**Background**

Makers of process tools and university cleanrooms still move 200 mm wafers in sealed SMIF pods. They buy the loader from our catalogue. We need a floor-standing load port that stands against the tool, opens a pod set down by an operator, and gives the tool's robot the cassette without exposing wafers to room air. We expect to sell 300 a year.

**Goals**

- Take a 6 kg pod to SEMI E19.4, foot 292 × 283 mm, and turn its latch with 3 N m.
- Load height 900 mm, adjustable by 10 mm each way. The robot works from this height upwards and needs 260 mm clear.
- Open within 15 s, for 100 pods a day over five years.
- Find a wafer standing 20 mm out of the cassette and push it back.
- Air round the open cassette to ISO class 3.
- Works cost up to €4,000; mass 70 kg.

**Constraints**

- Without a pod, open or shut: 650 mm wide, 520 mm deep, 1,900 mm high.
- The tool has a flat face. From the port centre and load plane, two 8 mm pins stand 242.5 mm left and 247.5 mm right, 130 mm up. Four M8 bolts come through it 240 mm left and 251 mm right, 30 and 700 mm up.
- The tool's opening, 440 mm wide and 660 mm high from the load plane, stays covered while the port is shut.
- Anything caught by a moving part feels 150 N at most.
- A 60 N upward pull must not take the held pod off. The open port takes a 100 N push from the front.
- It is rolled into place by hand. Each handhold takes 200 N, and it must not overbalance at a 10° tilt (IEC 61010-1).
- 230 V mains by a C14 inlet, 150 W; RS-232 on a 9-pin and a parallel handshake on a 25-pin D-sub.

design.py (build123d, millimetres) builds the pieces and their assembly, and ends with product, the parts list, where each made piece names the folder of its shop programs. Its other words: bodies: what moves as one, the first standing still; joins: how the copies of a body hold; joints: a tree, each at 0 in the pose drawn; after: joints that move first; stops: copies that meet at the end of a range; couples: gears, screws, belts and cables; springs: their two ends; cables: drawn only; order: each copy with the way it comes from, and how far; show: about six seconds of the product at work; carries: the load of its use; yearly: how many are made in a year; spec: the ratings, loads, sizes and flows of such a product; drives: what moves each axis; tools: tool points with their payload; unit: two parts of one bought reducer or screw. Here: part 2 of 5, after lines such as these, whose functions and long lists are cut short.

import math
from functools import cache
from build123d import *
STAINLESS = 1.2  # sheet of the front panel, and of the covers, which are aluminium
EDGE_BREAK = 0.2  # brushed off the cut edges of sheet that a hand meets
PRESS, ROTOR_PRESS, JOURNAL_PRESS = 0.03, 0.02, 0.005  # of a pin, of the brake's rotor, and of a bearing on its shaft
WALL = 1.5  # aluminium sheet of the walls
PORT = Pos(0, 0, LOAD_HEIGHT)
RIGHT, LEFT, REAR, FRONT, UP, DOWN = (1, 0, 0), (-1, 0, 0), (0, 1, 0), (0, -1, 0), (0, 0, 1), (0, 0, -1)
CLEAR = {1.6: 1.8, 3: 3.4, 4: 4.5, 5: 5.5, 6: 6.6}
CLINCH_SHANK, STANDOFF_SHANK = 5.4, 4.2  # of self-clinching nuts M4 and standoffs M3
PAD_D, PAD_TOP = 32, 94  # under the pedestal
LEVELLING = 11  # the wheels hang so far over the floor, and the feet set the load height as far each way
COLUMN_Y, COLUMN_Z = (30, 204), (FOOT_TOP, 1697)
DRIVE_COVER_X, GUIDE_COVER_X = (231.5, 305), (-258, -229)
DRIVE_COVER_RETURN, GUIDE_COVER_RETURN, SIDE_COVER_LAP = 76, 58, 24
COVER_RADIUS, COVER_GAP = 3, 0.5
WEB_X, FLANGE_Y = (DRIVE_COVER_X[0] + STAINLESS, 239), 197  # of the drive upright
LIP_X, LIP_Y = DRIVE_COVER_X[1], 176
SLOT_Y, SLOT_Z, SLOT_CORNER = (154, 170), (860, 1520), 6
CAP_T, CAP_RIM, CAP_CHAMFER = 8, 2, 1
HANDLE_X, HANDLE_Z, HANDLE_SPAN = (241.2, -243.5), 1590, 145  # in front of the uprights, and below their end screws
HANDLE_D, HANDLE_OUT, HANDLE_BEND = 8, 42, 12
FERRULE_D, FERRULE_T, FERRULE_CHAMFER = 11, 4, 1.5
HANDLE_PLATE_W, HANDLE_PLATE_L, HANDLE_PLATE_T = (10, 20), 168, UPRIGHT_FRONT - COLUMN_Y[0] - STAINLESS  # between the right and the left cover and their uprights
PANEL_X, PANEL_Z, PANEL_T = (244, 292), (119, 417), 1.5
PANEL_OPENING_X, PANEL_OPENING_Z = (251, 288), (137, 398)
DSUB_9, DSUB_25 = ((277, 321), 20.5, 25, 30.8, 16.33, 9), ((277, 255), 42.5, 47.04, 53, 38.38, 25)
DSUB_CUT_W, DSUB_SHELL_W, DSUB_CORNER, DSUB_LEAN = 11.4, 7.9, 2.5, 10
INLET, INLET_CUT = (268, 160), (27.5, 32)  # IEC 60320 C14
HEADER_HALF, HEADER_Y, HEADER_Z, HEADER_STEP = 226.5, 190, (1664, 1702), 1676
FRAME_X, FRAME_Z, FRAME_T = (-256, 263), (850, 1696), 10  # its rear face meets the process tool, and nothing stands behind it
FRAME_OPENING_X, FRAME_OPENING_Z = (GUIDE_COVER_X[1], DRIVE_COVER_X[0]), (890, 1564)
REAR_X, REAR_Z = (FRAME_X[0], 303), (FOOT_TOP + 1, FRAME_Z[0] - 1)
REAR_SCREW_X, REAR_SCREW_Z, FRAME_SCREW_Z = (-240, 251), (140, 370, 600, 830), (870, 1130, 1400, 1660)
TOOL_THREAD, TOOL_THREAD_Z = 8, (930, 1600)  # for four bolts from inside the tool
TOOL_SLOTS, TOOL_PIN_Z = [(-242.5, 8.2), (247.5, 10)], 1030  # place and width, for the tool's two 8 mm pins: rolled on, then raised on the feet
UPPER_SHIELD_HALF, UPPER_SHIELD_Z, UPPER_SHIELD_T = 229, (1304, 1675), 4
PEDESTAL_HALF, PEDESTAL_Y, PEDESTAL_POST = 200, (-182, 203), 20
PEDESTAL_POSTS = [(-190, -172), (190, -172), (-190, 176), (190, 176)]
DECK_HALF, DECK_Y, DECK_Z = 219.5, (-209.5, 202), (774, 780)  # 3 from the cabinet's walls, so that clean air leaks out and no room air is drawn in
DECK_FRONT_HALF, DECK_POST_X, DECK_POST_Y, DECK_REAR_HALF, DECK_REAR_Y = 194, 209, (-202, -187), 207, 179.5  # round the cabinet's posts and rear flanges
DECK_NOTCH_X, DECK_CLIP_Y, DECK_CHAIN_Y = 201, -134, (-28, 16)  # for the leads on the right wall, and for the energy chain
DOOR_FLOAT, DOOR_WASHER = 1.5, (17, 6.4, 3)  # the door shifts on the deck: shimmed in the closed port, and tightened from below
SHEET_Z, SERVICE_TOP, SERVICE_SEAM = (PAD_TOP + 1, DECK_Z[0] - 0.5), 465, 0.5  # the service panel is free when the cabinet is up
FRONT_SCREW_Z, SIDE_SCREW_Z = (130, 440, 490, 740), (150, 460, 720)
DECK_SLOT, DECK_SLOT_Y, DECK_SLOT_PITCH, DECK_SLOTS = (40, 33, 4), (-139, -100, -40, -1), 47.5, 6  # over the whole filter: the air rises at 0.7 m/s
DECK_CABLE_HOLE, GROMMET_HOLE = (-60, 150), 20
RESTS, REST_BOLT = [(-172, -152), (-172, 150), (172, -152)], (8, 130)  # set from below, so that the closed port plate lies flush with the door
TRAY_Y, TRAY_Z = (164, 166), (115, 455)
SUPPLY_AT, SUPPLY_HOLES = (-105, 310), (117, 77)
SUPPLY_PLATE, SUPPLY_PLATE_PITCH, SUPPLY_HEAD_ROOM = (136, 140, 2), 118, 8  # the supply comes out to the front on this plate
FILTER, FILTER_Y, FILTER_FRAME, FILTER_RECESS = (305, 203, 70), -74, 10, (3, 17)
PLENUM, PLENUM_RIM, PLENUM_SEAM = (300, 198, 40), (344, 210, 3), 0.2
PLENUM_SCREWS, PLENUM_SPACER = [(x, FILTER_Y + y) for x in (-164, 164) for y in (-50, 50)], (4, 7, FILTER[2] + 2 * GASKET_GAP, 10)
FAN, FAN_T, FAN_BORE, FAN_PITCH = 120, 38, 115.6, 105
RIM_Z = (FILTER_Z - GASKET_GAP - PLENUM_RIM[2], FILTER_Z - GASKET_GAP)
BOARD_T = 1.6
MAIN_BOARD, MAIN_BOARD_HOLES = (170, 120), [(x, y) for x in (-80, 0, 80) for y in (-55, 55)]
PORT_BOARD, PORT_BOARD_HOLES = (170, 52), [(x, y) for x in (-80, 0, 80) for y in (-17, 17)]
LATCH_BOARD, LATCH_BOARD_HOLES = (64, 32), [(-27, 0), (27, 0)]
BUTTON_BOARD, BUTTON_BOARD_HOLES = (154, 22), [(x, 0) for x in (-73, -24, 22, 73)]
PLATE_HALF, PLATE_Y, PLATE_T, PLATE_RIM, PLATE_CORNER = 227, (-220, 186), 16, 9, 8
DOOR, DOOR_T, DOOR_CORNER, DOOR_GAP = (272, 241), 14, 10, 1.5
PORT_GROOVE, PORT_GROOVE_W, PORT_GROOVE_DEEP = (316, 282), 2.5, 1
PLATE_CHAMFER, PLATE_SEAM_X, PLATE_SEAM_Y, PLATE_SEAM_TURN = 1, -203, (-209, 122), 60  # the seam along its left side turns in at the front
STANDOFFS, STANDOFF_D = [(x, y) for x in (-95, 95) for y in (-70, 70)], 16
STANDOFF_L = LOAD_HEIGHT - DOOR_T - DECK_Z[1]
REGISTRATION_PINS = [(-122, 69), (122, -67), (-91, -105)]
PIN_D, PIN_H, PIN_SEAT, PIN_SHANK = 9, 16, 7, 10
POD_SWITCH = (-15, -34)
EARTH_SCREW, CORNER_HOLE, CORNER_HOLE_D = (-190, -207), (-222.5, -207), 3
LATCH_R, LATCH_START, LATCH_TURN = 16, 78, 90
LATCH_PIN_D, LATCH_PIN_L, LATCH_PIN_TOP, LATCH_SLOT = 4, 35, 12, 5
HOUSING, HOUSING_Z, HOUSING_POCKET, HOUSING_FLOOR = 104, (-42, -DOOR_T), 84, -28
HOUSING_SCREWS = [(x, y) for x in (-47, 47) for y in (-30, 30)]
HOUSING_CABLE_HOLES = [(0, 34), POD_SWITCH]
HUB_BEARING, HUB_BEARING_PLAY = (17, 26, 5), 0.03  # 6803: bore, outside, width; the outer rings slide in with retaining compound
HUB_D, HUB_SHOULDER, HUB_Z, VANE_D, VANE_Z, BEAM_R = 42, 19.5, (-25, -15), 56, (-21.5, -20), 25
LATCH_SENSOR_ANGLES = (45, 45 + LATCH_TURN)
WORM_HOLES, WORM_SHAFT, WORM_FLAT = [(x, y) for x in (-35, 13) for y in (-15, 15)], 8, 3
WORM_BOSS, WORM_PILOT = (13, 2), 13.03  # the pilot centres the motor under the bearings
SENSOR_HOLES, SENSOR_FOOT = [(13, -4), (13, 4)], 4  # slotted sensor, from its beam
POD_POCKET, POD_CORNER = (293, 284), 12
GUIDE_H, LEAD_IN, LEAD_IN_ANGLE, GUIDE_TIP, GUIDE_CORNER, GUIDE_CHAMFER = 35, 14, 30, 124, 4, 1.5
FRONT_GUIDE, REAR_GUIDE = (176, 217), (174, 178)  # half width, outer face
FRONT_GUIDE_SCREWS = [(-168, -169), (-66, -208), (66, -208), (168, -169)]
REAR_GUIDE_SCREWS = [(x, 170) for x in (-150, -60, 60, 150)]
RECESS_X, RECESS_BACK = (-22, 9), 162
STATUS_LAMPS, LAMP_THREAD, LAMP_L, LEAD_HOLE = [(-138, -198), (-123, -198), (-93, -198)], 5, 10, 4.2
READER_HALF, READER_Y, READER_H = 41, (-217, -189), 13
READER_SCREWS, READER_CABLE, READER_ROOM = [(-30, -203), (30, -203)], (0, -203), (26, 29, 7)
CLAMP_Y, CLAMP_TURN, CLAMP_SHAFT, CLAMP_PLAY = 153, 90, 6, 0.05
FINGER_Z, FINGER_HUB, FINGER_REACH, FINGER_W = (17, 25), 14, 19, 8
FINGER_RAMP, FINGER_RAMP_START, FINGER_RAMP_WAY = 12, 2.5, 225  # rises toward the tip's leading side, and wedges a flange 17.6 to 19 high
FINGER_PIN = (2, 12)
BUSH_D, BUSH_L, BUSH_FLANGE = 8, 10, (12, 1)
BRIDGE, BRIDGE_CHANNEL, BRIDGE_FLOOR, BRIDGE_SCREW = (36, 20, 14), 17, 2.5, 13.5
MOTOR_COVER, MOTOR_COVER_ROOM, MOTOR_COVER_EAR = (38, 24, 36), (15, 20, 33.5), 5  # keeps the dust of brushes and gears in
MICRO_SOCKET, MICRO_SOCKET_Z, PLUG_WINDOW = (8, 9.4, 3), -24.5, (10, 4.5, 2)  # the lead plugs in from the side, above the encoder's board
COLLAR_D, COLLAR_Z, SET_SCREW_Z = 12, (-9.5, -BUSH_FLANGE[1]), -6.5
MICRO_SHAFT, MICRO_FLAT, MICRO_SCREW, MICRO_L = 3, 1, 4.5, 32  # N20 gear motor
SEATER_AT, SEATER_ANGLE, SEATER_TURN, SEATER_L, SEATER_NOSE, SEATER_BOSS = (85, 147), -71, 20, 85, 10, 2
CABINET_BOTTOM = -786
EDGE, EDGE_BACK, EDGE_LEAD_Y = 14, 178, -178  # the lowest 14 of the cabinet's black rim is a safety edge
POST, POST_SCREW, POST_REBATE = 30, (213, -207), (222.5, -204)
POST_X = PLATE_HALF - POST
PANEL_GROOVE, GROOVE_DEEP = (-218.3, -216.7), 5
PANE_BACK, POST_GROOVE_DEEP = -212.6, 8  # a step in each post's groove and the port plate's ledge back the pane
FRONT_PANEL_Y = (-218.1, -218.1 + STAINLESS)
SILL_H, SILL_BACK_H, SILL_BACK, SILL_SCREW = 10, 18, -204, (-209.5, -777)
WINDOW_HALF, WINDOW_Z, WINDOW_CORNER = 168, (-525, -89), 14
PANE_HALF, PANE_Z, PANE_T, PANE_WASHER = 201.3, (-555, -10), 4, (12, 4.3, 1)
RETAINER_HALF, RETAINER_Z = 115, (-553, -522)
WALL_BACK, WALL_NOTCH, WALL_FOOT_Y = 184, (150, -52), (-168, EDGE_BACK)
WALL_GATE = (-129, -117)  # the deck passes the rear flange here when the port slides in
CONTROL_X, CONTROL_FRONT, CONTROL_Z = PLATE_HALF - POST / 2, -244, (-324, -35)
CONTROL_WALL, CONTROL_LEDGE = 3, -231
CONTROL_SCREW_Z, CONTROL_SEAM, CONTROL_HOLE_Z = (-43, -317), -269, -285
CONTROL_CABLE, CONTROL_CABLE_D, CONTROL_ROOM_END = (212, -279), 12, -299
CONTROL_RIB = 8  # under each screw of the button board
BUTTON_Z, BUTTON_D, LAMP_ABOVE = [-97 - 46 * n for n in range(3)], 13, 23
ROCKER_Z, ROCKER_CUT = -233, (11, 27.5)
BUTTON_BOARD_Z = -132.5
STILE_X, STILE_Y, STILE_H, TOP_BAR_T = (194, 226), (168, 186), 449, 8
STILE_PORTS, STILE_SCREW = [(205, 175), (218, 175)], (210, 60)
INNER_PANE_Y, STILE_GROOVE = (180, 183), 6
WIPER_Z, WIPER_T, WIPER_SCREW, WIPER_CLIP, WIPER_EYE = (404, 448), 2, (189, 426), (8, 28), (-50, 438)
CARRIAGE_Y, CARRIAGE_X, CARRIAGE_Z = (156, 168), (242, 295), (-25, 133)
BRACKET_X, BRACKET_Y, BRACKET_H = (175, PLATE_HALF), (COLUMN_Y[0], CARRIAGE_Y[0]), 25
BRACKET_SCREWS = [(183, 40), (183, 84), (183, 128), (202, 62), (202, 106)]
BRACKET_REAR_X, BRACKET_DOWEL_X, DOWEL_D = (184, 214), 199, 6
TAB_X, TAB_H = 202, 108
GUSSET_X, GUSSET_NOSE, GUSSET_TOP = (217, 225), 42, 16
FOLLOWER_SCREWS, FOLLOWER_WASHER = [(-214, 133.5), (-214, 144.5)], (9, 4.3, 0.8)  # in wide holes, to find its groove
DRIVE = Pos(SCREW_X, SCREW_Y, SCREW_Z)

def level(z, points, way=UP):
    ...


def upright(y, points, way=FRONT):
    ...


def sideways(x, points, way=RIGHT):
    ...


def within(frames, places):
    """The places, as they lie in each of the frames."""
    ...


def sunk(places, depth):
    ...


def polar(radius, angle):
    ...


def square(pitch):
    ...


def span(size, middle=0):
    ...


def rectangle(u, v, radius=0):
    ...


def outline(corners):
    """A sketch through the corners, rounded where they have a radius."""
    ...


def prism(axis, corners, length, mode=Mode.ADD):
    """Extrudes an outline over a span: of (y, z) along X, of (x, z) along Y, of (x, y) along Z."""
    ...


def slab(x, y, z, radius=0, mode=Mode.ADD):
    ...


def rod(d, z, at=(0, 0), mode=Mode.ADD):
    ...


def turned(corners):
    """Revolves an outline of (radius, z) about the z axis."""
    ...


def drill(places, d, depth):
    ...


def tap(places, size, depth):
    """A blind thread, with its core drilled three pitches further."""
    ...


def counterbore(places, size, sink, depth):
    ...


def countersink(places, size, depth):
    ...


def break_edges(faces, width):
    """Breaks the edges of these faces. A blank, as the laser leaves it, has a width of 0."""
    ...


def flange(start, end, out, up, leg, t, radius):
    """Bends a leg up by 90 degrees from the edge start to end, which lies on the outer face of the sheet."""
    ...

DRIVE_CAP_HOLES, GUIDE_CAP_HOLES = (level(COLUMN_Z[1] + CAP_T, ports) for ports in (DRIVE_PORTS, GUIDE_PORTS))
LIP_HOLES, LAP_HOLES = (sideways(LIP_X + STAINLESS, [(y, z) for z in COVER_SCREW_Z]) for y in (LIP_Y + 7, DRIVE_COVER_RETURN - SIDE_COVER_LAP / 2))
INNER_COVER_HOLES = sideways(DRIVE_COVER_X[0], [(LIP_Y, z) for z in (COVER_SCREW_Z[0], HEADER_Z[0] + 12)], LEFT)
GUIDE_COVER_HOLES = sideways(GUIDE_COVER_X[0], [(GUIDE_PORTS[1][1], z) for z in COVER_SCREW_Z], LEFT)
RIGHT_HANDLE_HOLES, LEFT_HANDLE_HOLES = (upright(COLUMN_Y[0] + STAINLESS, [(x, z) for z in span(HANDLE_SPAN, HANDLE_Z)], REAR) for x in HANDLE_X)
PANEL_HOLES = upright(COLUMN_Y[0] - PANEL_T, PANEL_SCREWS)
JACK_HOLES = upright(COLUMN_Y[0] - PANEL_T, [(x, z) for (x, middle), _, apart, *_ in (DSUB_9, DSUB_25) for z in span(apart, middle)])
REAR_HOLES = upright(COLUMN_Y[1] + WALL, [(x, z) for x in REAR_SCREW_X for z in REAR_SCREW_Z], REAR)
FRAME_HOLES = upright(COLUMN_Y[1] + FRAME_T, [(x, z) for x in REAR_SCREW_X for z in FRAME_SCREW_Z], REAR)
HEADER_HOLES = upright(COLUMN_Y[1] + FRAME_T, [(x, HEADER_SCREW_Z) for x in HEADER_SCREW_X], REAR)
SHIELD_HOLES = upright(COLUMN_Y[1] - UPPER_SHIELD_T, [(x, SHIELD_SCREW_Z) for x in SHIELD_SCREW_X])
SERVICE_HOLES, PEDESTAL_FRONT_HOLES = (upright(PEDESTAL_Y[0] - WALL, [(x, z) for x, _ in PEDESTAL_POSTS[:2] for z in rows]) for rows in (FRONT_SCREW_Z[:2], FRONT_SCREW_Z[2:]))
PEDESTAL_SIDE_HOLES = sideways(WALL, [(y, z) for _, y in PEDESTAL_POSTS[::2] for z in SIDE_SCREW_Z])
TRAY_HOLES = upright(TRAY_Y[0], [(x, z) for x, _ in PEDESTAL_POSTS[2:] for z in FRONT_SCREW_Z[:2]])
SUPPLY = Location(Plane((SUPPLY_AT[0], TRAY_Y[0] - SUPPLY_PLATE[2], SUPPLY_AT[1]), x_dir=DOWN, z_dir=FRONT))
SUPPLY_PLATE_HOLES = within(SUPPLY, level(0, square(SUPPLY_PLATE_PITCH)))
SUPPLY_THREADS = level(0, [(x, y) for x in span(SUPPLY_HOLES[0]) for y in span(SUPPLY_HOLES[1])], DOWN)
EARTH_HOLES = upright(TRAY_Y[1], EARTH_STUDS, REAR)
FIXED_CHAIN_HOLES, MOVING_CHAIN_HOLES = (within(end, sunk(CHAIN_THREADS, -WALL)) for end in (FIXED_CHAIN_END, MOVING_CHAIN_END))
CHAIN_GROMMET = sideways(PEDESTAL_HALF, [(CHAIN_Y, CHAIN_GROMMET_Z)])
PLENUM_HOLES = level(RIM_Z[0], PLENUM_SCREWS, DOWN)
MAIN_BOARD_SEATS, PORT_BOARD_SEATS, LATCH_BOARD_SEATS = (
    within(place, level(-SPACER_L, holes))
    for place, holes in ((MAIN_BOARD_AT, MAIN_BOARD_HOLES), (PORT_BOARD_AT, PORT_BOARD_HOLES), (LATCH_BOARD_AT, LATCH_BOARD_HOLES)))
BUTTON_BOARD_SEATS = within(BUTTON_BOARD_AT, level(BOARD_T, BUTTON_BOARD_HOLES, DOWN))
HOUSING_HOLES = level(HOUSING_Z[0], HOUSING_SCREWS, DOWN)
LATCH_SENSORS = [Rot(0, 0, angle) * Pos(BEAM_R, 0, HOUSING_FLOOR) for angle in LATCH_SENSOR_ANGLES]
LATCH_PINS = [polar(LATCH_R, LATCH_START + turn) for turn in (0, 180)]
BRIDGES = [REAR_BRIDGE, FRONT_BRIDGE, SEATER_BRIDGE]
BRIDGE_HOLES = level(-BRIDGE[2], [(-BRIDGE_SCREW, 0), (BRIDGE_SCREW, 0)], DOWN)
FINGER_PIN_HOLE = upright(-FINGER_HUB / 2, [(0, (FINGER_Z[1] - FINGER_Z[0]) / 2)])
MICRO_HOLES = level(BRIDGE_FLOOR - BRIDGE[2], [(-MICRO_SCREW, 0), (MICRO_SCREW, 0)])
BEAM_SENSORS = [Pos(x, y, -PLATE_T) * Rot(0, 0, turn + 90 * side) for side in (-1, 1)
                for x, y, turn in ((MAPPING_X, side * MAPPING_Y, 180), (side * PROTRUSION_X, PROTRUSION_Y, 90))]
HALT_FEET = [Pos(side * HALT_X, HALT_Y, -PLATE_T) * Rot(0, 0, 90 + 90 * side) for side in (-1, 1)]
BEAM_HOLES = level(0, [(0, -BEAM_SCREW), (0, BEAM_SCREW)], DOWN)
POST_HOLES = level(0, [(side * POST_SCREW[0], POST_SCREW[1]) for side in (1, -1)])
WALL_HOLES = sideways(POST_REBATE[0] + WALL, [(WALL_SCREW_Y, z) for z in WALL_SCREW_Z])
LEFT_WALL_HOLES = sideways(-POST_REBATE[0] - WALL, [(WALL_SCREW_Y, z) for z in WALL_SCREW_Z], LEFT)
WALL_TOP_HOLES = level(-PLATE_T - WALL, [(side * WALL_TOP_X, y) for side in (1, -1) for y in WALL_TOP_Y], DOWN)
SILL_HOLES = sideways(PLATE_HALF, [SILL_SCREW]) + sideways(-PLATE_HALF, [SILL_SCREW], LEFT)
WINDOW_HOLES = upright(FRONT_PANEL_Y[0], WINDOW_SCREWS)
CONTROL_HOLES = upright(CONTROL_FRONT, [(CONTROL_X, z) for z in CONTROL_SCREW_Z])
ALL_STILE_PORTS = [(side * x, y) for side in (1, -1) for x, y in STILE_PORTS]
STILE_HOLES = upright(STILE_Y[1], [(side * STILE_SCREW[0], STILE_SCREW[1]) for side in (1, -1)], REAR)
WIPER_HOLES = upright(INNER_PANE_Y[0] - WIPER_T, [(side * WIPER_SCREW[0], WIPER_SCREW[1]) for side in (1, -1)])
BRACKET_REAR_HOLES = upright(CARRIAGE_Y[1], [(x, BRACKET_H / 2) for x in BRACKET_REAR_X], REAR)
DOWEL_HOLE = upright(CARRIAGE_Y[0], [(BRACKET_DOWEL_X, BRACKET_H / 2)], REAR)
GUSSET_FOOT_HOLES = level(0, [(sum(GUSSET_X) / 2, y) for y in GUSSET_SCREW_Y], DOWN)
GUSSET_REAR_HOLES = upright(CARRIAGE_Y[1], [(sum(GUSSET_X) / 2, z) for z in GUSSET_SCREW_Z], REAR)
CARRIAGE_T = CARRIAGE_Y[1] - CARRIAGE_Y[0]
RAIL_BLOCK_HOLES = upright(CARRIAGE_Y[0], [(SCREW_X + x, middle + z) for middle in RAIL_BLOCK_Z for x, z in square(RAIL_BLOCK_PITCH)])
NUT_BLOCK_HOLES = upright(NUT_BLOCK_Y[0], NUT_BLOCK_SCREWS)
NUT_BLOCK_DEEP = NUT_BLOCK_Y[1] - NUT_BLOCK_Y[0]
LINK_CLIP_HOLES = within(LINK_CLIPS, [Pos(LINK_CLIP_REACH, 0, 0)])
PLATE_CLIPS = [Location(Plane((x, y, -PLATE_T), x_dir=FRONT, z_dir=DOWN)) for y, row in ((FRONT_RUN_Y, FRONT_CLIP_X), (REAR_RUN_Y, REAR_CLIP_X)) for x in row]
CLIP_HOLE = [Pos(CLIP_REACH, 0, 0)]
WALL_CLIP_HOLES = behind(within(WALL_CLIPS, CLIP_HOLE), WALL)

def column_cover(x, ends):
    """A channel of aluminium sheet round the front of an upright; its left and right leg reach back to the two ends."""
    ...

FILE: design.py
@cache
def make_drive_cover():
    with BuildPart() as cover:
        column_cover(DRIVE_COVER_X, (COLUMN_Y[1], DRIVE_COVER_RETURN))
        prism("X", rectangle((SLOT_Y[0] - 1, COLUMN_Y[1] + 5), (SLOT_Z[0] - 1, SLOT_Z[1] + 1), 3), (DRIVE_COVER_X[0], WEB_X[0]), Mode.SUBTRACT)
        prism("Y", rectangle(PANEL_OPENING_X, PANEL_OPENING_Z, 3), (COLUMN_Y[0], COLUMN_Y[0] + STAINLESS), Mode.SUBTRACT)
        drill(INNER_COVER_HOLES + RIGHT_HANDLE_HOLES, CLEAR[4], STAINLESS)
        drill(sunk(LAP_HOLES, STAINLESS), CLINCH_SHANK, STAINLESS)
        drill(sunk(PANEL_HOLES, PANEL_T), CLEAR[3], STAINLESS)
    return cover.part


@cache
def make_side_cover(edge_break=EDGE_BREAK):
    with BuildPart() as cover:
        prism("X", rectangle((DRIVE_COVER_RETURN - SIDE_COVER_LAP, COLUMN_Y[1]), (COLUMN_Z[0] + COVER_GAP, COLUMN_Z[1] - COVER_GAP), 2), (LIP_X, LIP_X + STAINLESS))
        break_edges(cover.faces().filter_by(Axis.X), edge_break)
        drill(LIP_HOLES + LAP_HOLES, 5, STAINLESS)
    return cover.part


@cache
def make_guide_cover(edge_break=EDGE_BREAK):
    with BuildPart() as cover:
        column_cover(GUIDE_COVER_X, (COLUMN_Y[1], GUIDE_COVER_RETURN))
        break_edges(cover.faces().filter_by(Axis.Z) + cover.faces().filter_by(Axis.Y).sort_by(Axis.Y)[-2:], edge_break)
        drill(GUIDE_COVER_HOLES + LEFT_HANDLE_HOLES, CLEAR[4], STAINLESS)
    return cover.part


def column_cap(x, holes):
    with BuildPart() as cap:
        slab((x[0] - CAP_RIM, x[1] + CAP_RIM), (COLUMN_Y[0] - CAP_RIM, COLUMN_Y[1] + CAP_RIM), (COLUMN_Z[1], COLUMN_Z[1] + CAP_T), 6)
        chamfer(cap.edges().group_by(Axis.Z)[-1], CAP_CHAMFER)
        countersink(holes, 6, CAP_T)
    return cap.part


@cache
def make_drive_cap():
    return column_cap(DRIVE_COVER_X, DRIVE_CAP_HOLES)


@cache
def make_guide_cap():
    return column_cap(GUIDE_COVER_X, GUIDE_CAP_HOLES)


@cache
def make_handle():
    low, high = span(HANDLE_SPAN)
    with BuildPart() as handle:
        with BuildLine(Plane.YZ) as path:
            FilletPolyline((0, low), (-HANDLE_OUT, low), (-HANDLE_OUT, high), (0, high), radius=HANDLE_BEND)
        with BuildSketch(Plane((0, 0, low), z_dir=FRONT)):
            Circle(HANDLE_D / 2)
        sweep(path=path.line)
        tap(upright(0, [(0, low), (0, high)], REAR), 4, 9)
    return handle.part


@cache
def make_ferrule():
    with BuildPart() as ferrule:
        rod(FERRULE_D, (0, FERRULE_T))
        chamfer(ferrule.edges().group_by(Axis.Z)[-1], FERRULE_CHAMFER)
        drill([Pos(0, 0, FERRULE_T)], CLEAR[4], FERRULE_T)
    return ferrule.part


def handle_plate(n, holes):
    """Fills the gap between a cover and its upright, which takes the handle's pull."""
    front = COLUMN_Y[0] + STAINLESS
    with BuildPart() as plate:
        prism("Y", rectangle(span(HANDLE_PLATE_W[n], HANDLE_X[n]), span(HANDLE_PLATE_L, HANDLE_Z), 3), (front, front + HANDLE_PLATE_T))
        drill(sunk(holes, -HANDLE_PLATE_T), CLEAR[4], HANDLE_PLATE_T)
    return plate.part


@cache
def make_right_handle_plate():
    return handle_plate(0, RIGHT_HANDLE_HOLES)


@cache
def make_left_handle_plate():
    return handle_plate(1, LEFT_HANDLE_HOLES)


def d_shape(length, width):
    """The D of a D-sub, upright; its length is taken over the round corners."""
    long = length / 2 + DSUB_CORNER * (math.tan(math.radians(45 + DSUB_LEAN / 2)) - 1)
    short = long - width * math.tan(math.radians(DSUB_LEAN))
    return [(u * width / 2, v, DSUB_CORNER) for u, v in ((-1, -long), (1, -short), (1, short), (-1, long))]


@cache
def make_connector_panel(edge_break=EDGE_BREAK):
    sheet = (COLUMN_Y[0] - PANEL_T, COLUMN_Y[0])
    with BuildPart() as panel:
        prism("Y", rectangle(PANEL_X, PANEL_Z, 2), sheet)
        for (x, z), length, *_ in (DSUB_9, DSUB_25):
            prism("Y", [(x + u, z + v, r) for u, v, r in d_shape(length, DSUB_CUT_W)], sheet, Mode.SUBTRACT)
        prism("Y", rectangle(span(INLET_CUT[0], INLET[0]), span(INLET_CUT[1], INLET[1]), 1), sheet, Mode.SUBTRACT)
        break_edges(panel.faces().filter_by(Axis.Y), edge_break)
        drill(PANEL_HOLES, CLEAR[3], PANEL_T)
        drill(JACK_HOLES, 3.2, PANEL_T)
    return panel.part


@cache
def make_header_bar():
    (low, high), back = HEADER_Z, COLUMN_Y[1]
    rebate = back - UPPER_SHIELD_T - 0.5
    with BuildPart() as bar:
        prism("X", [(HEADER_Y + 2, low, 1), (rebate, low, 1), (rebate, HEADER_STEP, 0.5), (back, HEADER_STEP, 0.5), (back, high, 1), (HEADER_Y, high, 1),
                    (HEADER_Y, HEADER_STEP, 0.5), (HEADER_Y + 2, HEADER_STEP, 0.5)], span(2 * HEADER_HALF))
        tap(sunk(HEADER_HOLES, FRAME_T), 4, 8)
    return bar.part


@cache
def make_mounting_frame():
    plate = (COLUMN_Y[1], COLUMN_Y[1] + FRAME_T)
    with BuildPart() as frame:
        prism("Y", rectangle(FRAME_X, FRAME_Z, 3), plate)
        prism("Y", rectangle(FRAME_OPENING_X, FRAME_OPENING_Z, 5), plate, Mode.SUBTRACT)
        countersink(FRAME_HOLES, 5, FRAME_T)
        countersink(HEADER_HOLES, 4, FRAME_T)
        drill(sunk(SHIELD_HOLES, UPPER_SHIELD_T), 4, FRAME_T)
        drill(upright(plate[1], [(x, z) for x in REAR_SCREW_X for z in TOOL_THREAD_Z], REAR), TOOL_THREAD, FRAME_T)
        with BuildSketch(Plane.XZ.offset(-plate[1])):
            for x, width in TOOL_SLOTS:
                with Locations((x, TOOL_PIN_Z)):
                    SlotCenterToCenter(2 * LEVELLING, width, rotation=90)
        extrude(amount=FRAME_T, mode=Mode.SUBTRACT)
    return frame.part


@cache
def make_upper_shield():
    with BuildPart() as shield:
        prism("Y", rectangle(span(2 * UPPER_SHIELD_HALF), UPPER_SHIELD_Z, 3), (COLUMN_Y[1] - UPPER_SHIELD_T, COLUMN_Y[1]))
        drill(SHIELD_HOLES, 5.5, UPPER_SHIELD_T)
    return shield.part


@cache
def make_rear_plate():
    with BuildPart() as plate:
        prism("Y", rectangle(REAR_X, REAR_Z, 3), (COLUMN_Y[1], COLUMN_Y[1] + WALL))
        drill(REAR_HOLES, CLEAR[4], WALL)
    return plate.part


# ---------------------------------------------------------------- Pedestal

@cache
def make_pedestal_post():
    length, half = DECK_Z[0] - PAD_TOP, PEDESTAL_POST / 2
    with BuildPart() as post:
        slab(span(PEDESTAL_POST), span(PEDESTAL_POST), (0, length))
        tap(level(0, [(0, 0)], DOWN) + level(length, [(0, 0)]), 6, 16)
        drill(upright(-half, [(0, z - PAD_TOP) for z in FRONT_SCREW_Z]) + sideways(half, [(0, z - PAD_TOP) for z in SIDE_SCREW_Z]), 4, PEDESTAL_POST)
    return post.part


@cache
def make_deck():
    t, (front, back), (near, far) = DECK_Z[1] - DECK_Z[0], DECK_Y, DECK_POST_Y
    nose = [(DECK_FRONT_HALF, front), (DECK_FRONT_HALF, near)]
    tail = [(DECK_HALF, DECK_REAR_Y), (DECK_REAR_HALF, DECK_REAR_Y), (DECK_REAR_HALF, back)]
    left = nose + [(DECK_POST_X, far), (DECK_HALF, far)] + tail
    right = nose + [(DECK_NOTCH_X, near + DECK_NOTCH_X - DECK_FRONT_HALF), (DECK_NOTCH_X, DECK_CLIP_Y), (DECK_HALF, DECK_CLIP_Y), (DECK_HALF, DECK_CHAIN_Y[0]),
                    (DECK_NOTCH_X, DECK_CHAIN_Y[0]), (DECK_NOTCH_X, DECK_CHAIN_Y[1]), (DECK_HALF, DECK_CHAIN_Y[1])] + tail
    with BuildPart() as deck:
        prism("Z", [(x, y, 2) for x, y in right] + [(-x, y, 2) for x, y in left[::-1]], DECK_Z)
        with BuildSketch(Plane.XY.offset(DECK_Z[0])):
            with Locations(*[(0, y) for y in DECK_SLOT_Y]), GridLocations(DECK_SLOT_PITCH, 1, DECK_SLOTS, 1):
                RectangleRounded(*DECK_SLOT)
        extrude(amount=t, mode=Mode.SUBTRACT)
        drill(level(DECK_Z[1], PEDESTAL_POSTS), CLEAR[6], t)
        drill(level(DECK_Z[1], RESTS), REST_BOLT[0], t)
        drill(level(DECK_Z[1], STANDOFFS), 6 + 2 * DOOR_FLOAT, t)
        drill(level(DECK_Z[1], PLENUM_SCREWS), CLEAR[4], t)
        drill(level(DECK_Z[1], [DECK_CABLE_HOLE]), GROMMET_HOLE, t)
    return deck.part


def pedestal_panel(z, holes):
    with BuildPart() as panel:
        prism("Y", rectangle(span(2 * (PEDESTAL_HALF + WALL)), z, 2), (PEDESTAL_Y[0] - WALL, PEDESTAL_Y[0]))
        drill(holes, CLEAR[4], WALL)
    return panel.part


@cache
def make_pedestal_front():
    return pedestal_panel((SERVICE_TOP + SERVICE_SEAM, SHEET_Z[1]), PEDESTAL_FRONT_HOLES)


@cache
def make_service_panel():
    return pedestal_panel((SHEET_Z[0], SERVICE_TOP), SERVICE_HOLES)


@cache
def make_pedestal_side():
    with BuildPart() as panel:
        prism("X", rectangle((PEDESTAL_Y[0] + 0.5, PEDESTAL_Y[1]), SHEET_Z, 2), (0, WALL))
        drill(PEDESTAL_SIDE_HOLES, CLEAR[4], WALL)
    return panel.part


@cache
def make_chain_side():
    with BuildPart() as panel:
        with Locations((PEDESTAL_HALF, 0, 0)):
            add(make_pedestal_side())
        drill(FIXED_CHAIN_HOLES, CLEAR[4], WALL)
        drill(sunk(CHAIN_GROMMET, -WALL), GROMMET_HOLE, WALL)
    return panel.part


@cache
def make_tray():
    t = TRAY_Y[1] - TRAY_Y[0]
    with BuildPart() as tray:
        prism("Y", rectangle(span(2 * PEDESTAL_HALF - 2), TRAY_Z, 3), TRAY_Y)
        drill(TRAY_HOLES + EARTH_HOLES, CLEAR[4], t)
        drill(sunk(within(SUPPLY, SUPPLY_THREADS), -SUPPLY_PLATE[2] - t), SUPPLY_HEAD_ROOM, t)
        drill(sunk(SUPPLY_PLATE_HOLES, SUPPLY_PLATE[2]), CLINCH_SHANK, t)
        drill(MAIN_BOARD_SEATS, STANDOFF_SHANK, t)
    return tray.part


@cache
def make_supply_plate():
    width, height, t = SUPPLY_PLATE
    with BuildPart() as plate:
        prism("Y", rectangle(span(width, SUPPLY_AT[0]), span(height, SUPPLY_AT[1]), 3), (TRAY_Y[0] - t, TRAY_Y[0]))
        drill(SUPPLY_PLATE_HOLES, CLEAR[4], t)
        drill(sunk(within(SUPPLY, SUPPLY_THREADS), -t), CLEAR[3], t)
    return plate.part


@cache
def make_plenum():
    bend = 2 * WALL
    x, y, depth = PLENUM[0] / 2 - bend, PLENUM[1] / 2 - bend, PLENUM[2]
    relief = 1.5
    with BuildPart() as plenum:
        prism("Z", [(sx * u, sy * v) for sx, sy, turn in ((1, 1, 1), (-1, 1, -1), (-1, -1, 1), (1, -1, -1))
                    for u, v in [(x, y - relief), (x - relief, y - relief), (x - relief, y)][::turn]], (0, WALL))
        for side in (-1, 1):
            flange((side * x, relief - y, 0), (side * x, y - relief, 0), (side, 0, 0), UP, depth, WALL, WALL)
            flange((relief - x, side * y, 0), (x - relief, side * y, 0), (0, side, 0), UP, depth, WALL, WALL)
            # The walls meet corner to corner; the beads that close these seams and the reliefs are left out
            slab(span(WALL, side * (PLENUM[0] - WALL) / 2), span(PLENUM[1] - 2 * (WALL + PLENUM_SEAM)), (bend + relief, depth))
            slab(span(PLENUM[0] - 2 * (WALL + PLENUM_SEAM)), span(WALL, side * (PLENUM[1] - WALL) / 2), (bend + relief, depth))
        drill([Pos(0, 0, WALL)], FAN_BORE, WALL)
        drill(level(WALL, square(FAN_PITCH)), CLEAR[4], WALL)
    return plenum.part


@cache
def make_plenum_rim():
    with BuildPart() as rim:
        slab(span(PLENUM_RIM[0]), span(PLENUM_RIM[1], FILTER_Y), RIM_Z, 5)
        slab(*(span(size - 2 * FILTER_FRAME - 4, middle) for size, middle in zip(FILTER, (0, FILTER_Y))), RIM_Z, 5, Mode.SUBTRACT)
        drill(PLENUM_HOLES, CLEAR[4], PLENUM_RIM[2])
    return rim.part


def bare_board(size, holes):
    with BuildPart() as board:
        slab(span(size[0]), span(size[1]), (0, BOARD_T), 2)
        drill(level(BOARD_T, holes), 3.2, BOARD_T)
    return board.part


@cache
def make_main_board():
    return bare_board(MAIN_BOARD, MAIN_BOARD_HOLES)


@cache
def make_port_board():
    return bare_board(PORT_BOARD, PORT_BOARD_HOLES)


@cache
def make_latch_board():
    return bare_board(LATCH_BOARD, LATCH_BOARD_HOLES)


@cache
def make_button_board():
    return bare_board(BUTTON_BOARD, BUTTON_BOARD_HOLES)

# ---------------------------------------------------------------- Port door and latch

@cache
def make_door_standoff():
    with BuildPart() as standoff:
        rod(STANDOFF_D, (0, STANDOFF_L))
        chamfer(standoff.edges().filter_by(GeomType.CIRCLE), 0.5)
        tap(level(0, [(0, 0)], DOWN) + level(STANDOFF_L, [(0, 0)]), 6, 13)
    return standoff.part


@cache
def make_port_door():
    with BuildPart() as door:
        slab(span(DOOR[0]), span(DOOR[1]), (-DOOR_T, 0), DOOR_CORNER)
        with BuildSketch():
            for start in (LATCH_START, LATCH_START + 180):
                SlotArc(Edge.make_circle(LATCH_R, start_angle=start, end_angle=start + LATCH_TURN), LATCH_SLOT)
        extrude(amount=DOOR_T, dir=DOWN, mode=Mode.SUBTRACT)
        drill(level(0, REGISTRATION_PINS), PIN_SEAT, DOOR_T)
        drill(level(0, [POD_SWITCH]), 8, DOOR_T)
        tap(level(-DOOR_T, STANDOFFS, DOWN), 6, 8)
        tap(level(-DOOR_T, HOUSING_SCREWS, DOWN), 4, 8)
        tap(LATCH_BOARD_SEATS, 3, 7.5)
    return door.part


def pin_profile():
    shank, head = (PIN_SEAT + PRESS) / 2, PIN_D / 2
    return [(0, -PIN_SHANK), (shank - 0.4, -PIN_SHANK), (shank, 1 - PIN_SHANK), (shank, 0), (head, 0), (head, PIN_H - 4), (head - 2.5, PIN_H), (0, PIN_H)]


@cache
def make_registration_pin():
    with BuildPart() as pin:
        turned(pin_profile())
    return pin.part


def bearing_seat(places, d, depth):
    """A bore with its lead-in."""
    drill(places, d, depth)
    with Locations(*places):
        Cone(d / 2, d / 2 + 0.5, 0.5, align=(Align.CENTER, Align.CENTER, Align.MAX), mode=Mode.SUBTRACT)


@cache
def make_latch_housing():
    floor = HOUSING_FLOOR - HOUSING_Z[0]
    with BuildPart() as housing:
        slab(span(HOUSING), span(HOUSING), HOUSING_Z, 6)
        slab(span(HOUSING_POCKET), span(HOUSING_POCKET), (HOUSING_FLOOR, HOUSING_Z[1]), 8, Mode.SUBTRACT)
        bearing_seat([Pos(0, 0, HOUSING_FLOOR)], HUB_BEARING[1] + HUB_BEARING_PLAY, 2 * HUB_BEARING[2])
        drill([Pos(0, 0, HOUSING_FLOOR)], HUB_BEARING[1] - 2, 2 * HUB_BEARING[2] + 1)
        bearing_seat(level(HOUSING_Z[0], [(0, 0)], DOWN), WORM_PILOT, floor)
        counterbore(level(HOUSING_FLOOR, WORM_HOLES), 4, 4.5, floor)
        drill(level(HOUSING_FLOOR, HOUSING_CABLE_HOLES), 9, floor)
        tap(within(LATCH_SENSORS, level(0, SENSOR_HOLES)), 3, 7)
        drill(HOUSING_HOLES, CLEAR[4], HOUSING_Z[1] - HOUSING_Z[0])
    return housing.part


def hub_profile():
    stem, disc, vane, end = (HUB_BEARING[0] + JOURNAL_PRESS) / 2, HUB_D / 2, VANE_D / 2, HOUSING_FLOOR - 2 * HUB_BEARING[2]
    return [(0, end), (stem - 0.5, end), (stem, end + 0.5), (stem, HOUSING_FLOOR), (HUB_SHOULDER / 2, HOUSING_FLOOR), (HUB_SHOULDER / 2, HUB_Z[0]), (disc, HUB_Z[0]),
            (disc, VANE_Z[0]), (vane, VANE_Z[0]), (vane, VANE_Z[1]), (disc, VANE_Z[1]), (disc, HUB_Z[1]), (0, HUB_Z[1])]


def d_bore(d, flat):
    """A sketch of a round with one flat, toward +x."""
    with BuildSketch() as section:
        Circle(d / 2)
        with Locations((flat, 0)):
            Rectangle(d, d, align=(Align.MIN, Align.CENTER), mode=Mode.SUBTRACT)
    return section.sketch


@cache
def make_latch_hub():
    with BuildPart() as hub:
        turned(hub_profile())
        extrude(d_bore(WORM_SHAFT + 0.1, WORM_FLAT + 0.05), -HOUSING_Z[0], dir=DOWN, mode=Mode.SUBTRACT)
        drill(level(HUB_Z[1], LATCH_PINS), LATCH_PIN_D - PRESS, HUB_Z[1] - HUB_Z[0])
        drill(level(VANE_Z[1], [polar(BEAM_R, LATCH_SENSOR_ANGLES[0])]), 2.5, VANE_Z[1] - VANE_Z[0])
    return hub.part


# ---------------------------------------------------------------- Port plate, guides, clamps and seater

@cache
def make_port_plate():
    (front, back), half = PLATE_Y, PLATE_HALF
    post_x, post_y, ledge = POST_X - 0.5, front + POST + 0.5, PANE_BACK
    with BuildPart() as plate:
        prism("Z", [(-half, front, PLATE_CORNER), (half, front, PLATE_CORNER), (half, back, 2), (-half, back, 2)], (-PLATE_T, 0))
        chamfer(plate.edges().group_by(Axis.Z)[-1], PLATE_CHAMFER)
        prism("Z", [(-half, front), (half, front), (half, post_y), (post_x, post_y, 7), (post_x, ledge, 3), (-post_x, ledge, 3), (-post_x, post_y, 7), (-half, post_y)],
              (-PLATE_T, -PLATE_RIM), Mode.SUBTRACT)  # room for the posts, the front panel and the pane
        slab(span(DOOR[0] + 2 * DOOR_GAP), span(DOOR[1] + 2 * DOOR_GAP), (-PLATE_T, 0), DOOR_CORNER + DOOR_GAP, Mode.SUBTRACT)
        with BuildSketch():
            RectangleRounded(*PORT_GROOVE, 18)
            RectangleRounded(*(size - 2 * PORT_GROOVE_W for size in PORT_GROOVE), 18 - PORT_GROOVE_W, mode=Mode.SUBTRACT)
            with Locations((PLATE_SEAM_X, sum(PLATE_SEAM_Y) / 2)):
                SlotCenterToCenter(PLATE_SEAM_Y[1] - PLATE_SEAM_Y[0], PORT_GROOVE_W, rotation=90)
            with Locations((PLATE_SEAM_X + PLATE_CORNER, PLATE_SEAM_Y[0])):
                SlotArc(Edge.make_circle(PLATE_CORNER, start_angle=180, end_angle=180 + PLATE_SEAM_TURN), PORT_GROOVE_W)
        extrude(amount=-PORT_GROOVE_DEEP, mode=Mode.SUBTRACT)
        counterbore(POST_HOLES, 5, 5.2, PLATE_RIM)
        counterbore(level(0, [EARTH_SCREW]), 4, 4.5, PLATE_T)
        drill(level(0, [CORNER_HOLE]), CORNER_HOLE_D, PLATE_RIM)
        tap(level(0, BRACKET_SCREWS), 5, 12)
        drill(level(0, ALL_STILE_PORTS), CLEAR[5], PLATE_T)
        drill(level(0, STATUS_LAMPS + [READER_CABLE]), LEAD_HOLE, PLATE_T)
        drill(level(0, [(0, -CLAMP_Y), (0, CLAMP_Y)]), BUSH_D, PLATE_T)
        tap(level(0, FRONT_GUIDE_SCREWS + REAR_GUIDE_SCREWS + FOLLOWER_SCREWS), 4, 11)
        tap(sunk(WALL_TOP_HOLES, WALL) + within(PLATE_CLIPS, CLIP_HOLE), 4, 8)
        tap(within(BRIDGES, sunk(BRIDGE_HOLES, BRIDGE[2])) + within(BEAM_SENSORS + HALT_FEET, BEAM_HOLES) + PORT_BOARD_SEATS, 3, 7.5)
    return plate.part


def pod_pocket():
    return rectangle(span(POD_POCKET[0]), span(POD_POCKET[1]), POD_CORNER)


def pod_guide(guide, half, face, side):
    """A bar round one end of the pod, with a lead-in and a recess for the clamp; side is 1 at the rear and -1 at the front."""
    slab(span(2 * half), sorted((side * GUIDE_TIP, side * face)), (0, GUIDE_H), GUIDE_CORNER)
    chamfer(guide.edges().group_by(Axis.Z)[-1], GUIDE_CHAMFER)
    prism("Z", pod_pocket(), (0, GUIDE_H), Mode.SUBTRACT)
    extrude(Plane.XY.offset(GUIDE_H - LEAD_IN) * outline(pod_pocket()), LEAD_IN, dir=UP, taper=-LEAD_IN_ANGLE, mode=Mode.SUBTRACT)
    slab(sorted(side * x for x in RECESS_X), sorted((side * GUIDE_TIP, side * RECESS_BACK)), (0, GUIDE_H), 6.5, Mode.SUBTRACT)


@cache
def make_front_guide():
    with BuildPart() as guide:
        pod_guide(guide, *FRONT_GUIDE, -1)
        counterbore(level(GUIDE_H, FRONT_GUIDE_SCREWS), 4, 5, GUIDE_H)
        counterbore(level(0, READER_SCREWS, DOWN), 3, 3.5, GUIDE_H)
        drill(level(GUIDE_H, STATUS_LAMPS + [READER_CABLE]), LEAD_HOLE, GUIDE_H)
        drill(level(GUIDE_H, STATUS_LAMPS), LAMP_THREAD, LAMP_L + 1)
    return guide.part


@cache
def make_rear_guide():
    with BuildPart() as guide:
        pod_guide(guide, *REAR_GUIDE, 1)
        counterbore(level(GUIDE_H, REAR_GUIDE_SCREWS), 4, 5, GUIDE_H)
    return guide.part


@cache
def make_reader_cover():
    (front, back), lean = READER_Y, (READER_H - 1) * math.tan(math.radians(LEAD_IN_ANGLE))
    with BuildPart() as cover:
        prism("X", [(front, 0), (back, 0), (back, 1), (back - lean, READER_H), (front + lean, READER_H), (front, 1)], span(2 * READER_HALF))
        slab(span(READER_ROOM[0]), (front + 7, front + 7 + READER_ROOM[1]), (0, READER_ROOM[2]), 3.5, Mode.SUBTRACT)
        tap(level(0, READER_SCREWS, DOWN), 3, 9.5)
    return cover.part


@cache
def make_motor_bridge():
    length, width, height = BRIDGE
    with BuildPart() as bridge:
        slab(span(length), span(width), (-height, 0), 2)
        slab(span(BRIDGE_CHANNEL), span(width), (BRIDGE_FLOOR - height, 0), mode=Mode.SUBTRACT)
        drill(BRIDGE_HOLES, CLEAR[3], height)
        drill(MICRO_HOLES, CLEAR[1.6], BRIDGE_FLOOR)
        drill(level(-height, [(0, 0)], DOWN), 4.2, BRIDGE_FLOOR)
    return bridge.part


@cache
def make_motor_cover():
    length, width, height = MOTOR_COVER
    with BuildPart() as cover:
        slab(span(length), span(width), (-height, 0), 2)
        slab(span(MOTOR_COVER_ROOM[0]), span(MOTOR_COVER_ROOM[1]), (-MOTOR_COVER_ROOM[2], 0), 4.5, Mode.SUBTRACT)
        prism("Y", rectangle(span(PLUG_WINDOW[0]), span(PLUG_WINDOW[1], MICRO_SOCKET_Z), PLUG_WINDOW[2]), (0, width / 2), Mode.SUBTRACT)
        counterbore(sunk(BRIDGE_HOLES, BRIDGE[2] - height), 3, height - MOTOR_COVER_EAR, height)
    return cover.part


def clamp_shaft_profile():
    collar, shaft, top = COLLAR_D / 2, (CLAMP_SHAFT - CLAMP_PLAY) / 2, PLATE_T + FINGER_Z[1]
    return [(0, COLLAR_Z[0]), (collar, COLLAR_Z[0]), (collar, COLLAR_Z[1]), (shaft, COLLAR_Z[1]), (shaft, top - 0.5), (shaft - 0.5, top), (0, top)]


@cache
def make_clamp_shaft():
    with BuildPart() as shaft:
        turned(clamp_shaft_profile())
        drill(level(COLLAR_Z[0], [(0, 0)], DOWN), MICRO_SHAFT + 0.1, 6.5)
        drill(upright(COLLAR_D / 2, [(0, SET_SCREW_Z)], REAR), 3, COLLAR_D / 2)
        drill(within(Pos(0, 0, PLATE_T + FINGER_Z[0]), FINGER_PIN_HOLE), FINGER_PIN[0], FINGER_HUB)
    return shaft.part


@cache
def make_clamp_finger():
    height = FINGER_Z[1] - FINGER_Z[0]
    with BuildPart() as finger:
        with BuildSketch() as plan:
            Circle(FINGER_HUB / 2)
            with Locations((-FINGER_REACH / 2, 0)):
                SlotOverall(FINGER_REACH, FINGER_W)
            fillet([corner for corner in plan.vertices() if -FINGER_HUB / 2 < corner.X < 0], 3.5)
        extrude(amount=height)
        split(bisect_by=Plane(Rot(0, 0, FINGER_RAMP_WAY) * Pos(FINGER_RAMP_START, 0, 0) * Rot(0, -FINGER_RAMP, 0)), keep=Keep.TOP)
        drill([Pos(0, 0, height)], CLAMP_SHAFT, height)
        drill(FINGER_PIN_HOLE, FINGER_PIN[0], FINGER_HUB)
    return finger.part


@cache
def make_seater_arm():
    reach, nose = polar(SEATER_L / 2, -90 - SEATER_TURN / 2), polar(SEATER_L, -90 - SEATER_TURN / 2)
    with BuildPart() as arm:
        with BuildSketch(Plane.XY.offset(COLLAR_Z[0])) as plan:
            with Locations((0, SEATER_BOSS / 2)):
                SlotCenterToCenter(SEATER_BOSS, FINGER_HUB, rotation=90)  # longer toward the set screw
            with Locations(reach):
                Rectangle(6, SEATER_L, rotation=-SEATER_TURN / 2)
            with Locations(nose):
                Circle(SEATER_NOSE / 2)
            fillet([corner for corner in plan.vertices() if abs(corner.X * nose[1] - corner.Y * nose[0]) / SEATER_L < 3.1], 3.5)
        extrude(amount=8)
        drill(level(COLLAR_Z[0], [(0, 0)], DOWN), MICRO_SHAFT + 0.1, 8)
        drill(upright(FINGER_HUB / 2 + SEATER_BOSS, [(0, SET_SCREW_Z)], REAR), 3, FINGER_HUB / 2 + SEATER_BOSS)
    return arm.part


# ---------------------------------------------------------------- Cabinet and inner shield

def post_section(side):
    """A corner post, with a stepped groove for the front panel and the pane, and a rebate for the side wall."""
    front, (rebate_x, rebate_y), (near, far) = PLATE_Y[0], POST_REBATE, PANEL_GROOVE
    step, floor = POST_X + GROOVE_DEEP, POST_X + POST_GROOVE_DEEP
    corners = [(POST_X, front, 0.5), (PLATE_HALF, front, PLATE_CORNER), (PLATE_HALF, rebate_y, 0.5), (rebate_x, rebate_y, 0), (rebate_x, front + POST, 1),
               (POST_X + 14, front + POST, 1), (POST_X, SILL_BACK, 1), (POST_X, PANE_BACK, 0.5), (step, PANE_BACK, 0), (step, far, 0.5), (floor, far, 0), (floor, near, 0),
               (POST_X, near, 0)]
    return [(side * x, y, radius) for x, y, radius in corners]


def cabinet_post(side, wall_holes, n):
    prism("Z", post_section(side), (CABINET_BOTTOM, -PLATE_RIM))
    tap(sunk(POST_HOLES[n:n + 1], PLATE_RIM), 5, 14)
    tap(sunk(wall_holes, WALL), 4, 8)
    countersink(SILL_HOLES[n:n + 1], 4, POST)


@cache
def make_right_post():
    with BuildPart() as post:
        cabinet_post(1, WALL_HOLES, 0)
        tap(sunk(CONTROL_HOLES, PLATE_Y[0] - CONTROL_FRONT), 3, 7)
        drill(upright(PLATE_Y[0], [CONTROL_CABLE]), CONTROL_CABLE_D, POST)
    return post.part


@cache
def make_left_post():
    with BuildPart() as post:
        cabinet_post(-1, LEFT_WALL_HOLES, 1)
    return post.part


@cache
def make_sill():
    front, top, back_top, (near, far) = PLATE_Y[0], CABINET_BOTTOM + SILL_H, CABINET_BOTTOM + SILL_BACK_H, PANEL_GROOVE
    with BuildPart() as sill:
        prism("X", [(front, CABINET_BOTTOM, 0.5), (SILL_BACK, CABINET_BOTTOM, 1), (SILL_BACK, back_top, 1), (far, back_top, 0.5), (far, top - GROOVE_DEEP),
                    (near, top - GROOVE_DEEP), (near, top), (front, top, 0.5)], span(2 * POST_X))
        tap(sunk(SILL_HOLES, POST), 4, 11)
    return sill.part


@cache
def make_front_panel(edge_break=EDGE_BREAK):
    with BuildPart() as panel:
        prism("Y", rectangle(span(2 * (POST_X + POST_GROOVE_DEEP) - 1), (CABINET_BOTTOM + SILL_H - GROOVE_DEEP, -PLATE_RIM - 0.5), 1), FRONT_PANEL_Y)
        prism("Y", rectangle(span(2 * WINDOW_HALF), WINDOW_Z, WINDOW_CORNER), FRONT_PANEL_Y, Mode.SUBTRACT)
        break_edges(panel.faces().filter_by(Axis.Y), edge_break)
        drill(WINDOW_HOLES, CLEAR[4], STAINLESS)
    return panel.part


@cache
def make_window():
    with BuildPart() as pane:
        prism("Y", rectangle(span(2 * PANE_HALF), PANE_Z, 6), (FRONT_PANEL_Y[1], FRONT_PANEL_Y[1] + PANE_T))
        drill(sunk(WINDOW_HOLES, STAINLESS), 5.5, PANE_T)
    return pane.part


@cache
def make_window_retainer():
    with BuildPart() as strip:
        prism("Y", rectangle(span(2 * RETAINER_HALF), RETAINER_Z, 2), (FRONT_PANEL_Y[1] + PANE_T, FRONT_PANEL_Y[1] + PANE_T + STAINLESS))
        drill(sunk(WINDOW_HOLES[1:], STAINLESS + PANE_T), CLEAR[4], STAINLESS)
    return strip.part


@cache
def side_wall():
    bend, outer = 2 * WALL, POST_REBATE[0] + WALL
    front, top, bottom, back, (notch_y, notch_z) = POST_REBATE[1] + 0.5, -PLATE_T - bend, CABINET_BOTTOM + bend, WALL_BACK - bend, WALL_NOTCH
    with BuildPart() as wall:
        prism("X", [(front, bottom), (back, bottom), (back, notch_z), (notch_y, notch_z, 5), (notch_y, top), (front + 17, top), (front + 17, top - 5),
                    (front, top - 5)], (outer - WALL, outer))
        flange((outer, front + 17, top), (outer, notch_y, top), UP, LEFT, 21, WALL, WALL)
        for low, high in ((bottom + bend, WALL_GATE[0]), (WALL_GATE[1], notch_z)):
            flange((outer, back, low), (outer, back, high), REAR, LEFT, 14, WALL, WALL)
        flange((outer, WALL_FOOT_Y[0], bottom), (outer, WALL_FOOT_Y[1], bottom), DOWN, LEFT, EDGE, WALL, WALL)
        drill(WALL_HOLES + WALL_TOP_HOLES[:3], CLEAR[4], WALL)
    return wall.part


@cache
def make_right_wall():
    with BuildPart() as wall:
        add(side_wall())
        drill(WALL_CLIP_HOLES + MOVING_CHAIN_HOLES, CLEAR[4], WALL)
    return wall.part


@cache
def make_left_wall():
    with BuildPart() as wall:
        add(mirror(side_wall(), Plane.YZ, mode=Mode.PRIVATE))
    return wall.part


@cache
def make_control_housing():
    inside, back = span(POST - 2 * CONTROL_WALL, CONTROL_X), PLATE_Y[0]
    floor, depth = CONTROL_FRONT + CONTROL_WALL, back - CONTROL_FRONT
    board = span(BUTTON_BOARD[0] + 6, BUTTON_BOARD_Z)
    with BuildPart() as housing:
        prism("Y", rectangle(span(POST, CONTROL_X), CONTROL_Z, 2), (CONTROL_FRONT, back))
        prism("Y", rectangle(inside, (CONTROL_ROOM_END, board[1]), 5.5), (CONTROL_LEDGE, back), Mode.SUBTRACT)
        ribs = [span(CONTROL_RIB, BUTTON_BOARD_Z + x) for x, _ in BUTTON_BOARD_HOLES]
        for room in [(CONTROL_ROOM_END, board[0] - 2)] + [(below[1], above[0]) for below, above in zip(ribs, ribs[1:])]:
            prism("Y", rectangle(inside, room, 5.5), (floor, CONTROL_LEDGE), Mode.SUBTRACT)
        prism("Y", rectangle(span(ROCKER_CUT[0], CONTROL_X), span(ROCKER_CUT[1], ROCKER_Z), 2), (CONTROL_FRONT, floor), Mode.SUBTRACT)
        slab(span(POST, CONTROL_X), (CONTROL_FRONT, CONTROL_FRONT + 0.5), span(2, CONTROL_SEAM), mode=Mode.SUBTRACT)
        drill(upright(CONTROL_FRONT, [(CONTROL_X, z) for z in BUTTON_Z]), BUTTON_D + 1, CONTROL_WALL)
        drill(upright(CONTROL_FRONT, [(CONTROL_X, z + LAMP_ABOVE) for z in BUTTON_Z] + [(CONTROL_X, CONTROL_HOLE_Z)]), 3.4, CONTROL_WALL)
        drill(level(CONTROL_Z[1], [(CONTROL_X + 7, back - 14)]), 5.5, 3)
        countersink(CONTROL_HOLES, 3, depth)
        tap(BUTTON_BOARD_SEATS, 3, 7.5)
    return housing.part


@cache
def make_right_stile():
    (inner, outer), (front, back) = STILE_X, STILE_Y
    near, far = INNER_PANE_Y[0] - 0.2, INNER_PANE_Y[1] + 0.2
    with BuildPart() as stile:
        prism("Z", [(inner, front, 1), (outer, front, 1), (outer, back, 1), (inner, back, 0.5), (inner, far), (inner + STILE_GROOVE, far), (inner + STILE_GROOVE, near),
                    (inner, near)], (0, STILE_H))
        tap(level(0, STILE_PORTS, DOWN) + level(STILE_H, STILE_PORTS), 5, 14)
        countersink(STILE_HOLES[:1], 4, back - front)
    return stile.part


@cache
def make_left_stile():
    with BuildPart() as stile:
        add(mirror(make_right_stile(), Plane.YZ, mode=Mode.PRIVATE))
    return stile.part


@cache
def make_top_bar():
    with BuildPart() as bar:
        slab(span(2 * STILE_X[1]), STILE_Y, (STILE_H, STILE_H + TOP_BAR_T))
        countersink(level(STILE_H + TOP_BAR_T, ALL_STILE_PORTS), 5, TOP_BAR_T)
    return bar.part


@cache
def make_inner_shield():
    with BuildPart() as pane:
        prism("Y", rectangle(span(2 * (STILE_X[0] + STILE_GROOVE) - 2), (0, STILE_H - 0.6), 2), INNER_PANE_Y)
        drill(sunk(WIPER_HOLES, WIPER_T), CLEAR[3], INNER_PANE_Y[1] - INNER_PANE_Y[0])
    return pane.part


@cache
def make_shield_strip():
    with BuildPart() as strip:
        prism("Y", rectangle(span(2 * STILE_X[0] - 2), WIPER_Z, 2), (INNER_PANE_Y[0] - WIPER_T, INNER_PANE_Y[0]))
        drill(WIPER_HOLES + upright(INNER_PANE_Y[0] - WIPER_T, [WIPER_EYE]), CLEAR[3], WIPER_T)
    return strip.part


@cache
def make_strip_clip():
    with BuildPart() as clip:
        slab(span(WIPER_CLIP[0]), span(WIPER_CLIP[1]), (0, WALL), 1.5)
        drill([Pos(0, 0, WALL)], CLEAR[3], WALL)
    return clip.part


# ---------------------------------------------------------------- Carriage and lift drive

@cache
def make_carriage_plate():
    (inner, outer), (low, high) = CARRIAGE_X, CARRIAGE_Z
    with BuildPart() as plate:
        prism("Y", [(BRACKET_X[0], 0), (inner, 0, 5.5), (inner, low, 2), (outer, low, 2), (outer, high, 2), (inner, high, 2), (inner, TAB_H, 5.5), (TAB_X, TAB_H, 2),
                    (TAB_X, BRACKET_H, 5.5), (BRACKET_X[0], BRACKET_H)], CARRIAGE_Y)
        counterbore(BRACKET_REAR_HOLES, 5, 5.5, CARRIAGE_T)
        counterbore(GUSSET_REAR_HOLES, 4, 4.5, CARRIAGE_T)
        drill(sunk(DOWEL_HOLE, -CARRIAGE_T), DOWEL_D - PRESS, CARRIAGE_T)
        drill(RAIL_BLOCK_HOLES, CLEAR[4], CARRIAGE_T)
        drill(within(PORT.inverse() * DRIVE, sunk(NUT_BLOCK_HOLES, NUT_BLOCK_DEEP)) + sunk(STILE_HOLES[:1], STILE_Y[1] - STILE_Y[0]) + LINK_CLIP_HOLES, 4, CARRIAGE_T)
    return plate.part


@cache
def make_lift_bracket():
    with BuildPart() as bracket:
        prism("Z", [(BRACKET_X[0], BRACKET_Y[0], 8), (BRACKET_X[1], BRACKET_Y[0], 2), (BRACKET_X[1], BRACKET_Y[1]), (BRACKET_X[0], BRACKET_Y[1])], (0, BRACKET_H))
        counterbore(level(BRACKET_H, BRACKET_SCREWS), 5, 5.5, BRACKET_H)
        counterbore(GUSSET_FOOT_HOLES, 4, 4.5, BRACKET_H)
        tap(sunk(BRACKET_REAR_HOLES, CARRIAGE_T), 5, 15)
        drill(DOWEL_HOLE, DOWEL_D + PRESS, 12)
    return bracket.part


@cache
def make_gusset():
    front, back = BRACKET_Y
    with BuildPart() as gusset:
        prism("X", [(front, BRACKET_H), (back, BRACKET_H), (back, TAB_H), (back - GUSSET_TOP, TAB_H, 4), (front, GUSSET_NOSE, 4)], GUSSET_X)
        tap(sunk(GUSSET_FOOT_HOLES, BRACKET_H) + sunk(GUSSET_REAR_HOLES, CARRIAGE_T), 4, 11.5)
    return gusset.part
